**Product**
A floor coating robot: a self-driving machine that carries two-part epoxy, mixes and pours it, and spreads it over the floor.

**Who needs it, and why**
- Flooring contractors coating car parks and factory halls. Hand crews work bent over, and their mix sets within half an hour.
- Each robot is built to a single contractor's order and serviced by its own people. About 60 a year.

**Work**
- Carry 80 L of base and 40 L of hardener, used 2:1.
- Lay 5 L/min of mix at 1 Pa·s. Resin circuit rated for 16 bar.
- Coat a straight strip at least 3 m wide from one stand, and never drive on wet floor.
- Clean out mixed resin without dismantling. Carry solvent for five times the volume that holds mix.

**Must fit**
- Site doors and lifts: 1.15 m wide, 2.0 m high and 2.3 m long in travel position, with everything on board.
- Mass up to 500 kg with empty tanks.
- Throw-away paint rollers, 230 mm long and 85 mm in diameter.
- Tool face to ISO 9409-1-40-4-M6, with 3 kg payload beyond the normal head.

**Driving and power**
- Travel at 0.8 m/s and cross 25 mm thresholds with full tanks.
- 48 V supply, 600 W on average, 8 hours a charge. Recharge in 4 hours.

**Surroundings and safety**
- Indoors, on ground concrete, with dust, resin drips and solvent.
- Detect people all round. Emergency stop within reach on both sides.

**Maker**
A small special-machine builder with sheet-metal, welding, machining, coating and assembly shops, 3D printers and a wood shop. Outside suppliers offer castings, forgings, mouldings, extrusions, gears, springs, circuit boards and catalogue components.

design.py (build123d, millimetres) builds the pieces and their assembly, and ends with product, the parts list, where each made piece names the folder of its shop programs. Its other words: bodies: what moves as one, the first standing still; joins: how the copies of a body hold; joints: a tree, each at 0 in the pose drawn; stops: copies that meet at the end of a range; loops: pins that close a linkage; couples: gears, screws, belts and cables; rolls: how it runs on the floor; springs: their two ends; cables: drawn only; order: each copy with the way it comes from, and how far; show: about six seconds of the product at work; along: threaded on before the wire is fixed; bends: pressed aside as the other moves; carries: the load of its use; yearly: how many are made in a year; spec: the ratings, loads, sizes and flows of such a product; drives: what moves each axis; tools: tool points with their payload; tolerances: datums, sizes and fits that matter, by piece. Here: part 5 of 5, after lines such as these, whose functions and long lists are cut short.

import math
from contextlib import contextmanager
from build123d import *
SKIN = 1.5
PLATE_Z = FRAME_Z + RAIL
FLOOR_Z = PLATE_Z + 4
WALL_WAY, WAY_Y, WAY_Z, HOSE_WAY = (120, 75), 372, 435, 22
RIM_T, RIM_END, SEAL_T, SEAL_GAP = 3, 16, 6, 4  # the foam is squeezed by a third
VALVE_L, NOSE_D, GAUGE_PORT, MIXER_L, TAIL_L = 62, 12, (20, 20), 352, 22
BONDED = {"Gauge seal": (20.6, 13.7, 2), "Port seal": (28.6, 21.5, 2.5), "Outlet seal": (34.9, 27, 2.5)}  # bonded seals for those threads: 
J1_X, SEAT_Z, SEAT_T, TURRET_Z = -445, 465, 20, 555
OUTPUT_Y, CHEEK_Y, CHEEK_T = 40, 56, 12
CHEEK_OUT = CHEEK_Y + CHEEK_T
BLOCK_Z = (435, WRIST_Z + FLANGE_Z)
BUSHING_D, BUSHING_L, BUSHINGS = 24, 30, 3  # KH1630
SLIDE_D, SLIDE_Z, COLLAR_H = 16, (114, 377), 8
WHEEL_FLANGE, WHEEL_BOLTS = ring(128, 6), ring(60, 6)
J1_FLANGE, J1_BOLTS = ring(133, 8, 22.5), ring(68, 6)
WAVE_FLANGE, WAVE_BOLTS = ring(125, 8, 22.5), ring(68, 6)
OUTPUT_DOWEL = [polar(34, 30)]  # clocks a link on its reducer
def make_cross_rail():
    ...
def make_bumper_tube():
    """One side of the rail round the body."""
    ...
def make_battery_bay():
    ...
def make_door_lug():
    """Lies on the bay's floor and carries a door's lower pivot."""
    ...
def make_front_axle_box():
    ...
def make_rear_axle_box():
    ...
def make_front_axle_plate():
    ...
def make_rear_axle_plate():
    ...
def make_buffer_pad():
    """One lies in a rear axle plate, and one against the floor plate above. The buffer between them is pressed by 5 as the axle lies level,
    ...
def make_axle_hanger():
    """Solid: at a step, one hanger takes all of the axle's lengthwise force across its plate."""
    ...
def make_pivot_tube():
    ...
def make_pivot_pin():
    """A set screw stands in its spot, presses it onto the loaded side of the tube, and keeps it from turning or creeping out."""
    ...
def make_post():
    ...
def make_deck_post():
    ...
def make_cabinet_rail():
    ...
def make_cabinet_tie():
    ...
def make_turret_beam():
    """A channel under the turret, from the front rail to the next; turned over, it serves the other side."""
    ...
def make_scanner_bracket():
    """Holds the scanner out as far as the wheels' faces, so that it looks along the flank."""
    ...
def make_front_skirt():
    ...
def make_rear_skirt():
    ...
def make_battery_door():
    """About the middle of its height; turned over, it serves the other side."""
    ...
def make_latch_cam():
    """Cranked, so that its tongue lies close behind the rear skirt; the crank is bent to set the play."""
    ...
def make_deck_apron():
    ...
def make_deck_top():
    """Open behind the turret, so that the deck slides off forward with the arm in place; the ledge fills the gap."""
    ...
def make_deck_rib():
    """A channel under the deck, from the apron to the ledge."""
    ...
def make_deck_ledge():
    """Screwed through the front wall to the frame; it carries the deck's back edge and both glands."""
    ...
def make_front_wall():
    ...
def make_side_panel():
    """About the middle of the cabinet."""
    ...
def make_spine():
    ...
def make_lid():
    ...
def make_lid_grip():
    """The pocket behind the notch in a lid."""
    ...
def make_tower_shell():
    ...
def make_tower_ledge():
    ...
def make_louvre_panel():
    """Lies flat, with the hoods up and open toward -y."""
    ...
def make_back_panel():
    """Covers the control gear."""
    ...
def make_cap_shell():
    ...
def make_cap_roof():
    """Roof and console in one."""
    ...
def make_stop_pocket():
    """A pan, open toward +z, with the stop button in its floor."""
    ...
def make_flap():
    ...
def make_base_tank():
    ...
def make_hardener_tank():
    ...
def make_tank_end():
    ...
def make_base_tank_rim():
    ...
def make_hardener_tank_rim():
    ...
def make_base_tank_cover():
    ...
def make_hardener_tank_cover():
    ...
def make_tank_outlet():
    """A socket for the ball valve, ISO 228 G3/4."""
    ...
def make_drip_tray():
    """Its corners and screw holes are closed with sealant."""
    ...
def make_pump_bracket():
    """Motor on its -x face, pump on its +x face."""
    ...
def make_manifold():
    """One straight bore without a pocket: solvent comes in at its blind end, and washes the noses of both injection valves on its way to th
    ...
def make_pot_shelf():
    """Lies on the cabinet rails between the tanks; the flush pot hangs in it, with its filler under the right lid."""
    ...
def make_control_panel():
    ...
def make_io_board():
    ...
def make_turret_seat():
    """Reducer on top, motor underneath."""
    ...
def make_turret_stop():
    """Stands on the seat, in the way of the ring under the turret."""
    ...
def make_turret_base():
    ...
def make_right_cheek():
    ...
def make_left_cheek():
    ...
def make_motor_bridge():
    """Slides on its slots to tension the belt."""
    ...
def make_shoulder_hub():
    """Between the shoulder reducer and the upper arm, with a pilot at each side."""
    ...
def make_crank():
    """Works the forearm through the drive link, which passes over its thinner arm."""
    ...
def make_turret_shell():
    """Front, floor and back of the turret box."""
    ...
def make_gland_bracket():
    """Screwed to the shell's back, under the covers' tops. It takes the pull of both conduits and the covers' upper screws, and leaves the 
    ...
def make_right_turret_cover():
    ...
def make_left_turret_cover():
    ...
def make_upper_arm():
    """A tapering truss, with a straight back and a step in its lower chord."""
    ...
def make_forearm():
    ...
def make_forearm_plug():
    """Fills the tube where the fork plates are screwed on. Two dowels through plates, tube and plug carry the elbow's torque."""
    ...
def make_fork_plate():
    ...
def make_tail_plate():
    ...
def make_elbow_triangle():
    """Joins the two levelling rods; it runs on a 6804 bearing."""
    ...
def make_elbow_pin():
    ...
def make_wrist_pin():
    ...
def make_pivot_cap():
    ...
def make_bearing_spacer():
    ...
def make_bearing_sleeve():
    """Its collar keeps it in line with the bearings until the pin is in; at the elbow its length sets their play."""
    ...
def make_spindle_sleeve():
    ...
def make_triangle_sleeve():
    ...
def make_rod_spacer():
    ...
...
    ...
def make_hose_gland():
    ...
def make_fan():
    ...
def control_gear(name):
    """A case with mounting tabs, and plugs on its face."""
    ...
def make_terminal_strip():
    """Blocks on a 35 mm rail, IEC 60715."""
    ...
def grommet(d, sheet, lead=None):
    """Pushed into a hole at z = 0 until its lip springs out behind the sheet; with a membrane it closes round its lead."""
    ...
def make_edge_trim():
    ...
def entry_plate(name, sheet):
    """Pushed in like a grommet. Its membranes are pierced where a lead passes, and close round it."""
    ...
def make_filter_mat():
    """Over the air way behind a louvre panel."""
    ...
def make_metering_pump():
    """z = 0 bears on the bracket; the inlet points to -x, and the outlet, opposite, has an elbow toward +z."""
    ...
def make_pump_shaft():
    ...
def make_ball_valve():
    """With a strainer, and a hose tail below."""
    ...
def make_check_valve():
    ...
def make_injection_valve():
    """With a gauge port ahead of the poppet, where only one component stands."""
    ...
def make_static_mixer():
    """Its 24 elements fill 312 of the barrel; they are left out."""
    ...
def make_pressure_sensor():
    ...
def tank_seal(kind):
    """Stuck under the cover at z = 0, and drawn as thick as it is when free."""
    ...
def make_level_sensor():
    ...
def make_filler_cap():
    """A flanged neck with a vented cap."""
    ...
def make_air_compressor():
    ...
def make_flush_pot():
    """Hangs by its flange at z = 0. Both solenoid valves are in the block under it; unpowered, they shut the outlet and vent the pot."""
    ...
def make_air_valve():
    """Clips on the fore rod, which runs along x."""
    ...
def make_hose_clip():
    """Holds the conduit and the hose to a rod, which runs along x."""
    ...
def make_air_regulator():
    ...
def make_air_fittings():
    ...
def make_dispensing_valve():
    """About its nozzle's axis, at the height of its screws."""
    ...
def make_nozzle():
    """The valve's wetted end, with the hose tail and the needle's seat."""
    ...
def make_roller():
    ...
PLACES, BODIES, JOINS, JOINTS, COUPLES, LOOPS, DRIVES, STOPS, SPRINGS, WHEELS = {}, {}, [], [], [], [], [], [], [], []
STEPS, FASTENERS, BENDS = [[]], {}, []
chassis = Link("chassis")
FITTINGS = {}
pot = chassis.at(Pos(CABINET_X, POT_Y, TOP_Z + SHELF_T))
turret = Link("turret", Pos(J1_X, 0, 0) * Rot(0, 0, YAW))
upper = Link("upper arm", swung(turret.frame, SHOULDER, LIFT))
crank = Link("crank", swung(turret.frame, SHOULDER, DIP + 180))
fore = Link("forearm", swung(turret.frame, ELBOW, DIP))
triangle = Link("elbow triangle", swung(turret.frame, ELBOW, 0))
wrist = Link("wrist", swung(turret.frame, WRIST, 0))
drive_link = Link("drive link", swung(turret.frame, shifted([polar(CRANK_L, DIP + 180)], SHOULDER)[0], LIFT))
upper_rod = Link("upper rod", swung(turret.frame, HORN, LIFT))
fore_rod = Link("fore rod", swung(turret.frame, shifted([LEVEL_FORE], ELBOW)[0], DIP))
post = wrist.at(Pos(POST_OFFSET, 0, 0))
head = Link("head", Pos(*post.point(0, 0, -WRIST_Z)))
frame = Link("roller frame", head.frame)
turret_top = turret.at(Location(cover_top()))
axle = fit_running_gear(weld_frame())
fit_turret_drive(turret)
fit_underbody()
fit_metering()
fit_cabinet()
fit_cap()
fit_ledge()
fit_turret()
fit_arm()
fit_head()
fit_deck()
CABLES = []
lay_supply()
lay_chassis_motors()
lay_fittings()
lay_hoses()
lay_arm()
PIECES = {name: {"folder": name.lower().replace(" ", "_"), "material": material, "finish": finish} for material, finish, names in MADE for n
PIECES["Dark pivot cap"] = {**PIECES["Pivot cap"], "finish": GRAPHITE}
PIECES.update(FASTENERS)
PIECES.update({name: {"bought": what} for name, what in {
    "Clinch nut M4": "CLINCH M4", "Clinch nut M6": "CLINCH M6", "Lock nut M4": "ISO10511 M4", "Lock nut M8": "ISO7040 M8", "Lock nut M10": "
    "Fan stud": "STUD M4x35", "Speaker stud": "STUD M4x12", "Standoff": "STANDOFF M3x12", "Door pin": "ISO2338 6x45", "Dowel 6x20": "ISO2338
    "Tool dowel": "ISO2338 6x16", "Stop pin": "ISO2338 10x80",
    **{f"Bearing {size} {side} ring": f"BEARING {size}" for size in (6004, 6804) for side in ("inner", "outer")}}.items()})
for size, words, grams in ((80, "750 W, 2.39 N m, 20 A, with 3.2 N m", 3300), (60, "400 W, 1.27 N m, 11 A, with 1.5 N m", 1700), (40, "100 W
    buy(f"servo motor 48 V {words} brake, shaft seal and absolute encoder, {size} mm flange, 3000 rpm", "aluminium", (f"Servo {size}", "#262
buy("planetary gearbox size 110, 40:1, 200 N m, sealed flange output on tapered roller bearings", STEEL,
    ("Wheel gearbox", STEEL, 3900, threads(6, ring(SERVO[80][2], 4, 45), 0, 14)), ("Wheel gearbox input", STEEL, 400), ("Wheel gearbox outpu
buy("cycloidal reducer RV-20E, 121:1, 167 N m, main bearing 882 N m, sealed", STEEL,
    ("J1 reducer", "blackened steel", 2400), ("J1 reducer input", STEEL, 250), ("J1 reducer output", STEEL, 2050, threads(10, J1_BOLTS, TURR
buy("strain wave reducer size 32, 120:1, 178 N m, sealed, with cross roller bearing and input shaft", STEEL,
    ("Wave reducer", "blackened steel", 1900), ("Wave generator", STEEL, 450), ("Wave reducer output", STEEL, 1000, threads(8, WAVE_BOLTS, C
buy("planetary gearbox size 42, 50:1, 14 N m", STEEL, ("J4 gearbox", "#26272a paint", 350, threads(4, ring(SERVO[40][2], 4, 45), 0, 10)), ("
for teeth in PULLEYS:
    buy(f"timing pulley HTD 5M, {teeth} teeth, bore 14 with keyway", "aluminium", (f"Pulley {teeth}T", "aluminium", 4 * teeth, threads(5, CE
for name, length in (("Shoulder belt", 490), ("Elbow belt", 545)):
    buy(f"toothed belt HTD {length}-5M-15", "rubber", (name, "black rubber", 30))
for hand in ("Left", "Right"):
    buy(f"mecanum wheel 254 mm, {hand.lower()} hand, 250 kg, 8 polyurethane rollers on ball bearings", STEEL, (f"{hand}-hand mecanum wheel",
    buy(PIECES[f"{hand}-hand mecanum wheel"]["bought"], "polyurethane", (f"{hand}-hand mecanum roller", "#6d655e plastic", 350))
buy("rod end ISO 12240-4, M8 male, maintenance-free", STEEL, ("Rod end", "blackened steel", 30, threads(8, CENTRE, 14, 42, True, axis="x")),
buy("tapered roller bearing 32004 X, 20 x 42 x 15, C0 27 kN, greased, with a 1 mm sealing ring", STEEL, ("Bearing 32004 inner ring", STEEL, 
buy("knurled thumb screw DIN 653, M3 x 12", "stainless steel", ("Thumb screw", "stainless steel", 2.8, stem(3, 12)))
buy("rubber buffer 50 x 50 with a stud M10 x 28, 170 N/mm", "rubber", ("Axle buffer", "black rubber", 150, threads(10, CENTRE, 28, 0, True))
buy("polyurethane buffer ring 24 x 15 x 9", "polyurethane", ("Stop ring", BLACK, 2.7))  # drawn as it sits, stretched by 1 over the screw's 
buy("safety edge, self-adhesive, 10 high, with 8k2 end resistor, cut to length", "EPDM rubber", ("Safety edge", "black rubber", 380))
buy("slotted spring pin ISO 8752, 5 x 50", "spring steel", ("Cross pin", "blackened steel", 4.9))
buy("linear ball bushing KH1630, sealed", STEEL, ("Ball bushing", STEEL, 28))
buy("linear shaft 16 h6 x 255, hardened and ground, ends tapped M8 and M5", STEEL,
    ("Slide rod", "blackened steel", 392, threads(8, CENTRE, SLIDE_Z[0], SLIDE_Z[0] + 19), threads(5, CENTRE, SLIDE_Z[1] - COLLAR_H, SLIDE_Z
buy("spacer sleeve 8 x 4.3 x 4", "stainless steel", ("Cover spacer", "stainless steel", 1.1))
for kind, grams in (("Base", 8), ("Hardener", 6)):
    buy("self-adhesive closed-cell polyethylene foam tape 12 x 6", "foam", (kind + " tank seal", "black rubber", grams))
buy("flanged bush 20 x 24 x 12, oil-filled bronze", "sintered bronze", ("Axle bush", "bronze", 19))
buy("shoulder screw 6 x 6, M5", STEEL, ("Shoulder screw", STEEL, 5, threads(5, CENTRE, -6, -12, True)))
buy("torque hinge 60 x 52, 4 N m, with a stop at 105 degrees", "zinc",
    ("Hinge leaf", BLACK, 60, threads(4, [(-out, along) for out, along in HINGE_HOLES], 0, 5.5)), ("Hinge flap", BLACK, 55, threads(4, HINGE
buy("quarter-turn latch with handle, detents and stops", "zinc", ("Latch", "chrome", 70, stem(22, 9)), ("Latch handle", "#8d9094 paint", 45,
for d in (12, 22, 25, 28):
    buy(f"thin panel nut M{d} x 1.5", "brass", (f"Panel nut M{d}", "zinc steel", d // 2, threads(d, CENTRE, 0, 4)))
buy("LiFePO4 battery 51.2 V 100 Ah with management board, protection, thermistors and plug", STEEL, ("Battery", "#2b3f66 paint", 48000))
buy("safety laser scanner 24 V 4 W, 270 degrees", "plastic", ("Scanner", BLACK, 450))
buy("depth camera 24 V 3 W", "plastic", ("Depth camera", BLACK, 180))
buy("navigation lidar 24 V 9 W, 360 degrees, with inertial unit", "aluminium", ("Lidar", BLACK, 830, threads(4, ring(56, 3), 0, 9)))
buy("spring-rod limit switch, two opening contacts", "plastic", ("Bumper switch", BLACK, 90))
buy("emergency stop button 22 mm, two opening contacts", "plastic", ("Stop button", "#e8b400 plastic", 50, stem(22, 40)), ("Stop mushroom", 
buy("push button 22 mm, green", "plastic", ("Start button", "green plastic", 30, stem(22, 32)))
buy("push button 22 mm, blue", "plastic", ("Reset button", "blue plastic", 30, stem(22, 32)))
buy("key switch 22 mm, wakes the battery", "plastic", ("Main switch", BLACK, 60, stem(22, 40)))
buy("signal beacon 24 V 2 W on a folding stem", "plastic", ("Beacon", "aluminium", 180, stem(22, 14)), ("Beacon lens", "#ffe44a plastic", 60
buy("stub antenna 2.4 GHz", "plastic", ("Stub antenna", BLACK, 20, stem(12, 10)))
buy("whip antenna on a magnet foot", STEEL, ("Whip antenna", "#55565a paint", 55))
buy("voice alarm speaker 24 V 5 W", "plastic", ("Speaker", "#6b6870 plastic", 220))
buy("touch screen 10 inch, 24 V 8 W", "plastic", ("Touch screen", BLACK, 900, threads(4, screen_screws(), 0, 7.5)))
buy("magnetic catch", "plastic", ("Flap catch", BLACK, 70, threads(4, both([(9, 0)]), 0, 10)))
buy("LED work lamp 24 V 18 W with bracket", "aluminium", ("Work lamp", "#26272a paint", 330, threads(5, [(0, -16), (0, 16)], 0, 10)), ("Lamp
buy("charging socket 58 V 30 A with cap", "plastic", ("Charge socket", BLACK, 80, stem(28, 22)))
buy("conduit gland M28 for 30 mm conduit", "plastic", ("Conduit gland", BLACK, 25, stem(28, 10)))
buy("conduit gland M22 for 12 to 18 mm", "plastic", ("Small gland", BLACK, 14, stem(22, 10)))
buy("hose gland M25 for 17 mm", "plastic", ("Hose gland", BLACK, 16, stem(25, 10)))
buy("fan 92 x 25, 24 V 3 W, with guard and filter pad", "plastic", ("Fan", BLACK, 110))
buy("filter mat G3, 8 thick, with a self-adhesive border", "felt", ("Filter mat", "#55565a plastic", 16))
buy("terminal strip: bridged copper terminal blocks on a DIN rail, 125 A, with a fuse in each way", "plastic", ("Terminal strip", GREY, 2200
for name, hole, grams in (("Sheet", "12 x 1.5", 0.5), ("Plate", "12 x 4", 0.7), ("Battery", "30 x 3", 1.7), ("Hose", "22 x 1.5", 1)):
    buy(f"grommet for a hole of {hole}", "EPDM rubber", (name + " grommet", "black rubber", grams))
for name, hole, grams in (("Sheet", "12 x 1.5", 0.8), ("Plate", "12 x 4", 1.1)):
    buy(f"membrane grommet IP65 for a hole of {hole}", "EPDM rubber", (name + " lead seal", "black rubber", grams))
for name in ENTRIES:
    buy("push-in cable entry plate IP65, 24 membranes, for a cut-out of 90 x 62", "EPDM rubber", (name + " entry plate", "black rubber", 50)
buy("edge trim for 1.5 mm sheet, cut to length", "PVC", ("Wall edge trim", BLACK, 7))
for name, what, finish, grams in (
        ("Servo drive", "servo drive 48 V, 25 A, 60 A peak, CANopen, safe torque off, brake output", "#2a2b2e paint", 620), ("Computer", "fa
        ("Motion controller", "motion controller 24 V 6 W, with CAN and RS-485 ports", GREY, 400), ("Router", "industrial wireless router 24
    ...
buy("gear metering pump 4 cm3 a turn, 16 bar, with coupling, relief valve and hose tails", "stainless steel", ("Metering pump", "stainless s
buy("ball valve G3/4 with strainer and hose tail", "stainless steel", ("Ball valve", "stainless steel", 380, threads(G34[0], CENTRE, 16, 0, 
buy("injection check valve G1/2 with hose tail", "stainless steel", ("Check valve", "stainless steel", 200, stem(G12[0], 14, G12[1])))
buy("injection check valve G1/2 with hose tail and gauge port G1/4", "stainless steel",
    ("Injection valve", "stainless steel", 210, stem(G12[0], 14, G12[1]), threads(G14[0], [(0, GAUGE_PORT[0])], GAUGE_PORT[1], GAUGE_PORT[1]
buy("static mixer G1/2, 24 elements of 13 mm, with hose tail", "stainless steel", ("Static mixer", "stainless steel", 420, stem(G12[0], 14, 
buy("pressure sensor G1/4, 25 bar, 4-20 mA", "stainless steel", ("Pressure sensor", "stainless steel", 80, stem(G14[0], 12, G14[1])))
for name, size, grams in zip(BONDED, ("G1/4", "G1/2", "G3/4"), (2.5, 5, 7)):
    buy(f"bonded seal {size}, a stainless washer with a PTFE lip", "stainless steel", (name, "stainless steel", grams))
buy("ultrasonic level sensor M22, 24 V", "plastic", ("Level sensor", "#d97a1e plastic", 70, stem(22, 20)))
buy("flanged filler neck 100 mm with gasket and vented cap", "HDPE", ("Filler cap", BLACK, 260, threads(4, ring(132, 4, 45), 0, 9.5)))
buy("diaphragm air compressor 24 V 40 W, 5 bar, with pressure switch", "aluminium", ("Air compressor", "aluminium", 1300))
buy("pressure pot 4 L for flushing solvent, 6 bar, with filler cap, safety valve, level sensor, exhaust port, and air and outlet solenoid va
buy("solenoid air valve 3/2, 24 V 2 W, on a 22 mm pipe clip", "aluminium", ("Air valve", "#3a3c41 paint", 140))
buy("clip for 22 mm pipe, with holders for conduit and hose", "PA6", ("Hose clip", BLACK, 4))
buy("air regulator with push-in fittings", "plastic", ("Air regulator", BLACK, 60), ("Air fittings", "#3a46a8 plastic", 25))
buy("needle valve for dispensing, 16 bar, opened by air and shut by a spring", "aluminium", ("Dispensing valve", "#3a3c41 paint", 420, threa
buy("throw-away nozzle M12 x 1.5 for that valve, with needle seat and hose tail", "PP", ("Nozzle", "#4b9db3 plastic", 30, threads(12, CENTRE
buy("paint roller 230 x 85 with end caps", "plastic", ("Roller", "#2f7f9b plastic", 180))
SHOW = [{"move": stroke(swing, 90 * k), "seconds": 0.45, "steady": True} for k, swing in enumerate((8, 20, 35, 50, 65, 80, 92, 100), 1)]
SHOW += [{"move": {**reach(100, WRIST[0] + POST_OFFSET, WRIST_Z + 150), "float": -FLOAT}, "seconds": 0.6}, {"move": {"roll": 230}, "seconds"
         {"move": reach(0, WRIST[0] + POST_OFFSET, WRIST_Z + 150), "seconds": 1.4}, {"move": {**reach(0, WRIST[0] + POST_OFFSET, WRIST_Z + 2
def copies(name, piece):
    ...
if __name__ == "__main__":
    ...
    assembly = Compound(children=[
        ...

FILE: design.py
        *copies("Cross rail", make_cross_rail()),  # Cross rail
        *copies("Battery bay", make_battery_bay()),  # Battery bay
        *copies("Door lug", make_door_lug()),  # Door lug
        *copies("Front axle plate", make_front_axle_plate()),  # Front axle plate
        *copies("Front axle box", make_front_axle_box()),  # Front axle box
        *copies("Axle hanger", make_axle_hanger()),  # Axle hanger
        *copies("Scanner bracket", make_scanner_bracket()),  # Scanner bracket
        *copies("Bumper tube", make_bumper_tube()),  # Bumper tube
        *copies("Turret beam", make_turret_beam()),  # Turret beam
        *copies("Deck post", make_deck_post()),  # Deck post
        *copies("Post", make_post()),  # Post
        *copies("Cabinet rail", make_cabinet_rail()),  # Cabinet rail
        *copies("Cabinet tie", make_cabinet_tie()),  # Cabinet tie
        *copies("Rear axle box", make_rear_axle_box()),  # Rear axle box
        *copies("Pivot tube", make_pivot_tube()),  # Pivot tube
        *copies("Rear axle plate", make_rear_axle_plate()),  # Rear axle plate
        *copies("Pivot pin", make_pivot_pin()),  # Pivot pin
        *copies("Turret seat", make_turret_seat()),  # Turret seat
        *copies("Front skirt", make_front_skirt()),  # Front skirt
        *copies("Battery door", make_battery_door()),  # Battery door
        *copies("Latch cam", make_latch_cam()),  # Latch cam
        *copies("Rear skirt", make_rear_skirt()),  # Rear skirt
        *copies("Drip tray", make_drip_tray()),  # Drip tray
        *copies("Pump bracket", make_pump_bracket()),  # Pump bracket
        *copies("Manifold", make_manifold()),  # Manifold
        *copies("Base tank", make_base_tank()),  # Base tank
        *copies("Tank outlet", make_tank_outlet()),  # Tank outlet
        *copies("Tank end", make_tank_end()),  # Tank end
        *copies("Base tank rim", make_base_tank_rim()),  # Base tank rim
        *copies("Base tank cover", make_base_tank_cover()),  # Base tank cover
        *copies("Hardener tank", make_hardener_tank()),  # Hardener tank
        *copies("Hardener tank rim", make_hardener_tank_rim()),  # Hardener tank rim
        *copies("Hardener tank cover", make_hardener_tank_cover()),  # Hardener tank cover
        *copies("Front wall", make_front_wall()),  # Front wall
        *copies("Tower shell", make_tower_shell()),  # Tower shell
        *copies("Tower ledge", make_tower_ledge()),  # Tower ledge
        *copies("Louvre panel", make_louvre_panel()),  # Louvre panel
        *copies("Control panel", make_control_panel()),  # Control panel
        *copies("IO board", make_io_board()),  # IO board
        *copies("Spine", make_spine()),  # Spine
        *copies("Lid", make_lid()),  # Lid
        *copies("Lid grip", make_lid_grip()),  # Lid grip
        *copies("Side panel", make_side_panel()),  # Side panel
        *copies("Cap shell", make_cap_shell()),  # Cap shell
        *copies("Stop pocket", make_stop_pocket()),  # Stop pocket
        *copies("Cap roof", make_cap_roof()),  # Cap roof
        *copies("Flap", make_flap()),  # Flap
        *copies("Back panel", make_back_panel()),  # Back panel
        *copies("Deck apron", make_deck_apron()),  # Deck apron
        *copies("Deck top", make_deck_top()),  # Deck top
        *copies("Turret shell", make_turret_shell()),  # Turret shell
        *copies("Gland bracket", make_gland_bracket()),  # Gland bracket
        *copies("Turret base", make_turret_base()),  # Turret base
        *copies("Right cheek", make_right_cheek()),  # Right cheek
        *copies("Shoulder hub", make_shoulder_hub()),  # Shoulder hub
        *copies("Motor bridge", make_motor_bridge()),  # Motor bridge
        *copies("Upper arm", make_upper_arm()),  # Upper arm
        *copies("Left cheek", make_left_cheek()),  # Left cheek
        *copies("Crank", make_crank()),  # Crank
        *copies("Bearing sleeve", make_bearing_sleeve()),  # Bearing sleeve
        *copies("Bearing spacer", make_bearing_spacer()),  # Bearing spacer
        *copies("Forearm", make_forearm()),  # Forearm
        *copies("Forearm plug", make_forearm_plug()),  # Forearm plug
        *copies("Fork plate", make_fork_plate()),  # Fork plate
        *copies("Tail plate", make_tail_plate()),  # Tail plate
        *copies("Wrist eye", make_wrist_eye()),  # Wrist eye
        *copies("Elbow pin", make_elbow_pin()),  # Elbow pin
        *copies("Dark pivot cap", make_pivot_cap()),  # Dark pivot cap
        *copies("Triangle sleeve", make_triangle_sleeve()),  # Triangle sleeve
        *copies("Elbow triangle", make_elbow_triangle()),  # Elbow triangle
        *copies("Pivot cap", make_pivot_cap()),  # Pivot cap
        *copies("Wrist housing", make_wrist_housing()),  # Wrist housing
        *copies("Spindle sleeve", make_spindle_sleeve()),  # Spindle sleeve
        *copies("Spindle", make_spindle()),  # Spindle
        *copies("Tool flange", make_tool_flange()),  # Tool flange
        *copies("Right wrist plate", make_right_wrist_plate()),  # Right wrist plate
        *copies("Left wrist plate", make_left_wrist_plate()),  # Left wrist plate
        *copies("Wrist pin", make_wrist_pin()),  # Wrist pin
        *copies("Drive link", make_drive_link()),  # Drive link
        *copies("Rod spacer", make_rod_spacer()),  # Rod spacer
        *copies("Upper rod", make_upper_rod()),  # Upper rod
        *copies("Fore rod", make_fore_rod()),  # Fore rod
        *copies("Right turret cover", make_right_turret_cover()),  # Right turret cover
        *copies("Left turret cover", make_left_turret_cover()),  # Left turret cover
        *copies("Head block", make_head_block()),  # Head block
        *copies("Guide tube", make_guide_tube()),  # Guide tube
        *copies("Slide collar", make_slide_collar()),  # Slide collar
        *copies("Float spring", make_float_spring()),  # Float spring
        *copies("Valve arm", make_valve_arm()),  # Valve arm
        *copies("Head plate", make_head_plate()),  # Head plate
        *copies("Long carrier", make_long_carrier()),  # Long carrier
        *copies("Short carrier", make_short_carrier()),  # Short carrier
        *copies("Roller bar", make_roller_bar()),  # Roller bar
        *copies("Roller wire", make_roller_wire()),  # Roller wire
        *copies("Buffer pad", make_buffer_pad()),  # Buffer pad
        *copies("Turret stop", make_turret_stop()),  # Turret stop
        *copies("Pot shelf", make_pot_shelf()),  # Pot shelf
        *copies("Deck ledge", make_deck_ledge()),  # Deck ledge
        *copies("Deck rib", make_deck_rib()),  # Deck rib

        *copies("Link spacer", make_link_spacer()),  # Link spacer
        *copies("Clinch nut M6", clinch_nut(6)),  # Clinch nut M6
        *copies("Door pin", sleeve(6, 0, 45)),  # Door pin
        *copies("Axle bush", make_axle_bush()),  # Axle bush
        *copies("Axle buffer", make_axle_buffer()),  # Axle buffer
        *copies("Safety edge", make_safety_edge()),  # Safety edge
        *copies("Wheel gearbox", make_wheel_gearbox()),  # Wheel gearbox
        *copies("Wheel gearbox input", input_hub(80, 35, 79.8)),  # Wheel gearbox input
        *copies("Wheel gearbox output", output_flange(80, 80.2, WHEEL_GEAR[2], WHEEL_BOLTS, 6, 14)),  # Wheel gearbox output
        *copies("Servo 80", servo(80)),  # Servo 80
        *copies("Servo 80 rotor", servo_rotor(80)),  # Servo 80 rotor
        *copies("Right-hand mecanum wheel", mecanum_hub(1)),  # Right-hand mecanum wheel
        *copies("Right-hand mecanum roller", make_mecanum_roller()),  # Right-hand mecanum roller
        *copies("Left-hand mecanum wheel", mecanum_hub(-1)),  # Left-hand mecanum wheel
        *copies("Left-hand mecanum roller", make_mecanum_roller()),  # Left-hand mecanum roller
        *copies("J1 reducer", make_j1_reducer()),  # J1 reducer
        *copies("J1 reducer input", input_hub(80, 35, 50)),  # J1 reducer input
        *copies("J1 reducer output", output_flange(100, 50.4, TURRET_Z - SEAT_Z, J1_BOLTS, 10, 19, OUTPUT_DOWEL)),  # J1 reducer output
        *copies("Lock nut M10", nut(10, *NUT[10])),  # Lock nut M10
        *copies("Scanner", make_scanner()),  # Scanner
        *copies("Depth camera", make_depth_camera()),  # Depth camera
        *copies("Bumper switch", make_bumper_switch()),  # Bumper switch
        *copies("Plate grommet", grommet(12, FLOOR_Z - PLATE_Z)),  # Plate grommet
        *copies("Battery grommet", grommet(30, 3)),  # Battery grommet
        *copies("Battery", make_battery()),  # Battery
        *copies("Sheet grommet", grommet(12, SKIN)),  # Sheet grommet
        *copies("Hose grommet", grommet(HOSE_WAY, SKIN)),  # Hose grommet
        *copies("Sheet lead seal", grommet(12, SKIN, 4.1)),  # Sheet lead seal
        *copies("Plate lead seal", grommet(12, FLOOR_Z - PLATE_Z, 5.1)),  # Plate lead seal
        *copies("Deck entry plate", entry_plate("Deck", SKIN)),  # Deck entry plate
        *copies("Pump entry plate", entry_plate("Pump", SKIN)),  # Pump entry plate
        *copies("Floor entry plate", entry_plate("Floor", FLOOR_Z - PLATE_Z)),  # Floor entry plate
        *copies("Latch", make_latch()),  # Latch
        *copies("Latch handle", make_latch_handle()),  # Latch handle
        *copies("Panel nut M22", nut(22, 27, 4)),  # Panel nut M22
        *copies("Shoulder screw", make_shoulder_screw()),  # Shoulder screw
        *copies("Metering pump", make_metering_pump()),  # Metering pump
        *copies("Pump shaft", make_pump_shaft()),  # Pump shaft
        *copies("Servo 60", servo(60)),  # Servo 60
        *copies("Servo 60 rotor", servo_rotor(60)),  # Servo 60 rotor
        *copies("Check valve", make_check_valve()),  # Check valve
        *copies("Injection valve", make_injection_valve()),  # Injection valve
        *copies("Gauge seal", sleeve(*BONDED["Gauge seal"])),  # Gauge seal
        *copies("Port seal", sleeve(*BONDED["Port seal"])),  # Port seal
        *copies("Outlet seal", sleeve(*BONDED["Outlet seal"])),  # Outlet seal
        *copies("Static mixer", make_static_mixer()),  # Static mixer
        *copies("Pressure sensor", make_pressure_sensor()),  # Pressure sensor
        *copies("Air compressor", make_air_compressor()),  # Air compressor
        *copies("Flush pot", make_flush_pot()),  # Flush pot
        *copies("Ball valve", make_ball_valve()),  # Ball valve
        *copies("Cover spacer", sleeve(8, 4.3, SEAL_GAP)),  # Cover spacer
        *copies("Base tank seal", tank_seal("Base")),  # Base tank seal
        *copies("Filler cap", make_filler_cap()),  # Filler cap
        *copies("Level sensor", make_level_sensor()),  # Level sensor
        *copies("Hardener tank seal", tank_seal("Hardener")),  # Hardener tank seal
        *copies("Wall edge trim", make_edge_trim()),  # Wall edge trim
        *copies("Clinch nut M4", clinch_nut(4)),  # Clinch nut M4
        *copies("Fan stud", sleeve(4, 0, 35)),  # Fan stud
        *copies("Fan", make_fan()),  # Fan
        *copies("Filter mat", make_filter_mat()),  # Filter mat
        *copies("Lock nut M4", nut(4, *NUT[4])),  # Lock nut M4
        *copies("Standoff", sleeve(4.2, 3, 12)),  # Standoff
        *copies("Terminal strip", make_terminal_strip()),  # Terminal strip
        *copies("Servo drive", control_gear("Servo drive")),  # Servo drive
        *copies("Computer", control_gear("Computer")),  # Computer
        *copies("Motion controller", control_gear("Motion controller")),  # Motion controller
        *copies("Router", control_gear("Router")),  # Router
        *copies("Safety controller", control_gear("Safety controller")),  # Safety controller
        *copies("Safety relay", control_gear("Safety relay")),  # Safety relay
        *copies("Converter", control_gear("Converter")),  # Converter
        *copies("Contactor", control_gear("Contactor")),  # Contactor
        *copies("Fuse holder", control_gear("Fuse holder")),  # Fuse holder
        *copies("Hinge leaf", make_hinge_leaf()),  # Hinge leaf
        *copies("Hinge flap", make_hinge_flap()),  # Hinge flap
        *copies("Speaker stud", sleeve(4, 0, 12)),  # Speaker stud
        *copies("Stop button", make_stop_button()),  # Stop button
        *copies("Stop mushroom", make_stop_mushroom()),  # Stop mushroom
        *copies("Flap catch", make_flap_catch()),  # Flap catch
        *copies("Speaker", make_speaker()),  # Speaker
        *copies("Beacon", make_beacon()),  # Beacon
        *copies("Beacon lens", make_beacon_lens()),  # Beacon lens
        *copies("Stub antenna", make_stub_antenna()),  # Stub antenna
        *copies("Panel nut M12", nut(12, 17, 4)),  # Panel nut M12
        *copies("Lidar", make_lidar()),  # Lidar
        *copies("Touch screen", make_touch_screen()),  # Touch screen
        *copies("Start button", make_push_button()),  # Start button
        *copies("Reset button", make_push_button()),  # Reset button
        *copies("Main switch", make_main_switch()),  # Main switch
        *copies("Whip antenna", make_whip_antenna()),  # Whip antenna
        *copies("Work lamp", make_work_lamp()),  # Work lamp
        *copies("Lamp glass", make_lamp_glass()),  # Lamp glass
        *copies("Charge socket", make_charge_socket()),  # Charge socket
        *copies("Panel nut M28", nut(28, 33, 4)),  # Panel nut M28
        *copies("Conduit gland", make_conduit_gland()),  # Conduit gland
        *copies("Small gland", make_small_gland()),  # Small gland
        *copies("Hose gland", make_hose_gland()),  # Hose gland
        *copies("Panel nut M25", nut(25, 30, 4)),  # Panel nut M25
        *copies("Stop ring", sleeve(24, 15.95, 9)),  # Stop ring
        *copies("Dowel 6x20", sleeve(6, 0, 20)),  # Dowel 6x20
        *copies("Dowel 6x30", sleeve(6, 0, 30)),  # Dowel 6x30
        *copies("Dowel 8x70", sleeve(8, 0, 70)),  # Dowel 8x70
        *copies("Wave reducer output", output_flange(84, 5, CHEEK_OUT - OUTPUT_Y, WAVE_BOLTS, 8, 17, OUTPUT_DOWEL)),  # Wave reducer output
        *copies("Wave reducer", make_wave_reducer()),  # Wave reducer
        *copies("Wave generator", make_wave_generator()),  # Wave generator
        *copies("Pulley 24T", pulley(24)),  # Pulley 24T
        *copies("Pulley 36T", pulley(36)),  # Pulley 36T
        *copies("Shoulder belt", belt(-1)),  # Shoulder belt
        *copies("Elbow belt", belt(1)),  # Elbow belt
        *copies("Bearing 32004 inner ring", make_taper_cone()),  # Bearing 32004 inner ring
        *copies("Bearing 32004 outer ring", make_taper_cup()),  # Bearing 32004 outer ring
        *copies("Bearing 6004 inner ring", sleeve(27, 20, 12)),  # Bearing 6004 inner ring
        *copies("Bearing 6004 outer ring", sleeve(42, 27.4, 12)),  # Bearing 6004 outer ring
        *copies("Bearing 6804 inner ring", sleeve(23.8, 20, 7)),  # Bearing 6804 inner ring
        *copies("Bearing 6804 outer ring", sleeve(32, 24.2, 7)),  # Bearing 6804 outer ring
        *copies("Cross pin", sleeve(5, 3, 50)),  # Cross pin
        *copies("J4 gearbox", make_j4_gearbox()),  # J4 gearbox
        *copies("J4 gearbox input", input_hub(40, 16.5, 49.8)),  # J4 gearbox input
        *copies("J4 gearbox output", make_j4_output()),  # J4 gearbox output
        *copies("Servo 40", servo(40)),  # Servo 40
        *copies("Servo 40 rotor", servo_rotor(40)),  # Servo 40 rotor
        *copies("Rod end", make_rod_end()),  # Rod end
        *copies("Rod end ball", make_rod_end_ball()),  # Rod end ball
        *copies("Thin nut M8", nut(8, 13, 4)),  # Thin nut M8
        *copies("Lock nut M8", nut(8, *NUT[8])),  # Lock nut M8
        *copies("Hose clip", make_hose_clip()),  # Hose clip
        *copies("Air valve", make_air_valve()),  # Air valve
        *copies("Air regulator", make_air_regulator()),  # Air regulator
        *copies("Air fittings", make_air_fittings()),  # Air fittings
        *copies("Tool dowel", sleeve(6, 0, 16)),  # Tool dowel
        *copies("Stop pin", sleeve(10, 0, 80)),  # Stop pin
        *copies("Ball bushing", sleeve(BUSHING_D, SLIDE_D + 0.04, BUSHING_L)),  # Ball bushing
        *copies("Slide rod", make_slide_rod()),  # Slide rod
        *copies("Dispensing valve", make_dispensing_valve()),  # Dispensing valve
        *copies("Nozzle", make_nozzle()),  # Nozzle
        *copies("Roller", make_roller()),  # Roller
        *copies("Thumb screw", make_thumb_screw()),  # Thumb screw
        *copies("Cap screw M6x20", cap_screw(6, 20)),  # Cap screw M6x20
        *copies("Cap screw M6x25", cap_screw(6, 25)),  # Cap screw M6x25
        *copies("Cap screw M6x35", cap_screw(6, 35)),  # Cap screw M6x35
        *copies("Cap screw M10x40", cap_screw(10, 40)),  # Cap screw M10x40
        *copies("Cap screw M4x8", cap_screw(4, 8)),  # Cap screw M4x8
        *copies("Cap screw M6x12", cap_screw(6, 12)),  # Cap screw M6x12
        *copies("Button screw M4x8", button_screw(4, 8)),  # Button screw M4x8
        *copies("Button screw M5x8", button_screw(5, 8)),  # Button screw M5x8
        *copies("Cap screw M6x16", cap_screw(6, 16)),  # Cap screw M6x16
        *copies("Cap screw M5x20", cap_screw(5, 20)),  # Cap screw M5x20
        *copies("Cap screw M6x70", cap_screw(6, 70)),  # Cap screw M6x70
        *copies("Button screw M4x10", button_screw(4, 10)),  # Button screw M4x10
        *copies("Button screw M4x16", button_screw(4, 16)),  # Button screw M4x16
        *copies("Button screw M4x6", button_screw(4, 6)),  # Button screw M4x6
        *copies("Cap screw M3x8", cap_screw(3, 8)),  # Cap screw M3x8
        *copies("Button screw M5x12", button_screw(5, 12)),  # Button screw M5x12
        *copies("Cap screw M10x30", cap_screw(10, 30)),  # Cap screw M10x30
        *copies("Cap screw M8x25", cap_screw(8, 25)),  # Cap screw M8x25
        *copies("Cap screw M5x16", cap_screw(5, 16)),  # Cap screw M5x16
        *copies("Cap screw M5x25", cap_screw(5, 25)),  # Cap screw M5x25
        *copies("Set screw M5x8", set_screw(5, 8)),  # Set screw M5x8
        *copies("Cap screw M8x50", cap_screw(8, 50)),  # Cap screw M8x50
        *copies("Cap screw M8x20", cap_screw(8, 20)),  # Cap screw M8x20
        *copies("Button screw M6x25", button_screw(6, 25)),  # Button screw M6x25
        *copies("Button screw M6x16", button_screw(6, 16)),  # Button screw M6x16
        *copies("Button screw M4x12", button_screw(4, 12)),  # Button screw M4x12
        *copies("Cap screw M4x16", cap_screw(4, 16)),  # Cap screw M4x16
        *copies("Set screw M6x8", set_screw(6, 8)),  # Set screw M6x8
        *copies("Set screw M8x10", set_screw(8, 10)),  # Set screw M8x10
        *copies("Cap screw M8x30", cap_screw(8, 30)),  # Cap screw M8x30
        *copies("Cap screw M8x40", cap_screw(8, 40)),  # Cap screw M8x40
        *copies("Cap screw M4x30", cap_screw(4, 30)),  # Cap screw M4x30
        *copies("Cap screw M5x12", cap_screw(5, 12)),  # Cap screw M5x12
        *copies("Cap screw M6x40", cap_screw(6, 40)),  # Cap screw M6x40
        *copies("Cap screw M4x80", cap_screw(4, 80)),  # Cap screw M4x80
        *copies("Cap screw M8x70", cap_screw(8, 70)),  # Cap screw M8x70
        *copies("Cap screw M10x20", cap_screw(10, 20)),  # Cap screw M10x20
    ])

product = {
    "name": "Floor coating robot",
    "yearly": 60,
    "pieces": PIECES,
    "bodies": BODIES,
    "joins": JOINS,
    "joints": JOINTS,
    "stops": STOPS,
    "loops": LOOPS,
    "couples": COUPLES,
    "springs": SPRINGS,
    "bends": BENDS,
    "drives": DRIVES,
    "rolls": {"along": [1, 0, 0], "wheels": WHEELS},
    "tools": [{"on": "Tool flange-1", "at": head.point(0, 0, BLOCK_Z[1]), "payload_kg": 3}],  # wet rollers, a full hose, or the heavier scraper
    "cables": CABLES,
    "order": STEPS[0],
    "show": SHOW,
    "carries": [{"on": ["Base tank-1"], "newtons": 1100}, {"on": ["Hardener tank-1"], "newtons": 420}],  # 80 L and 40 L
    "tolerances": {"together": [  # the fork plates' dowel holes are reamed at assembly, with a pin through both pivot bores
        ["Spindle", "Tool flange"], *([name, "Forearm plug"] for name in ("Forearm", "Fork plate", "Tail plate")),
        *([name, "Wrist housing"] for name in ("Right wrist plate", "Left wrist plate"))]},
    "spec": {
        "grams": 500000,
        "volts": 48, "watts": 600, "run_hours": 8,
        "flows": [{"of": "epoxy resin", "bar": 16, "bore": 8, "in": FITTINGS["Base"].point(0, 0, VALVE_L - 6), "out": FITTINGS["Mixer"].point(0, 0, MIXER_L - 6)}],
    },
}
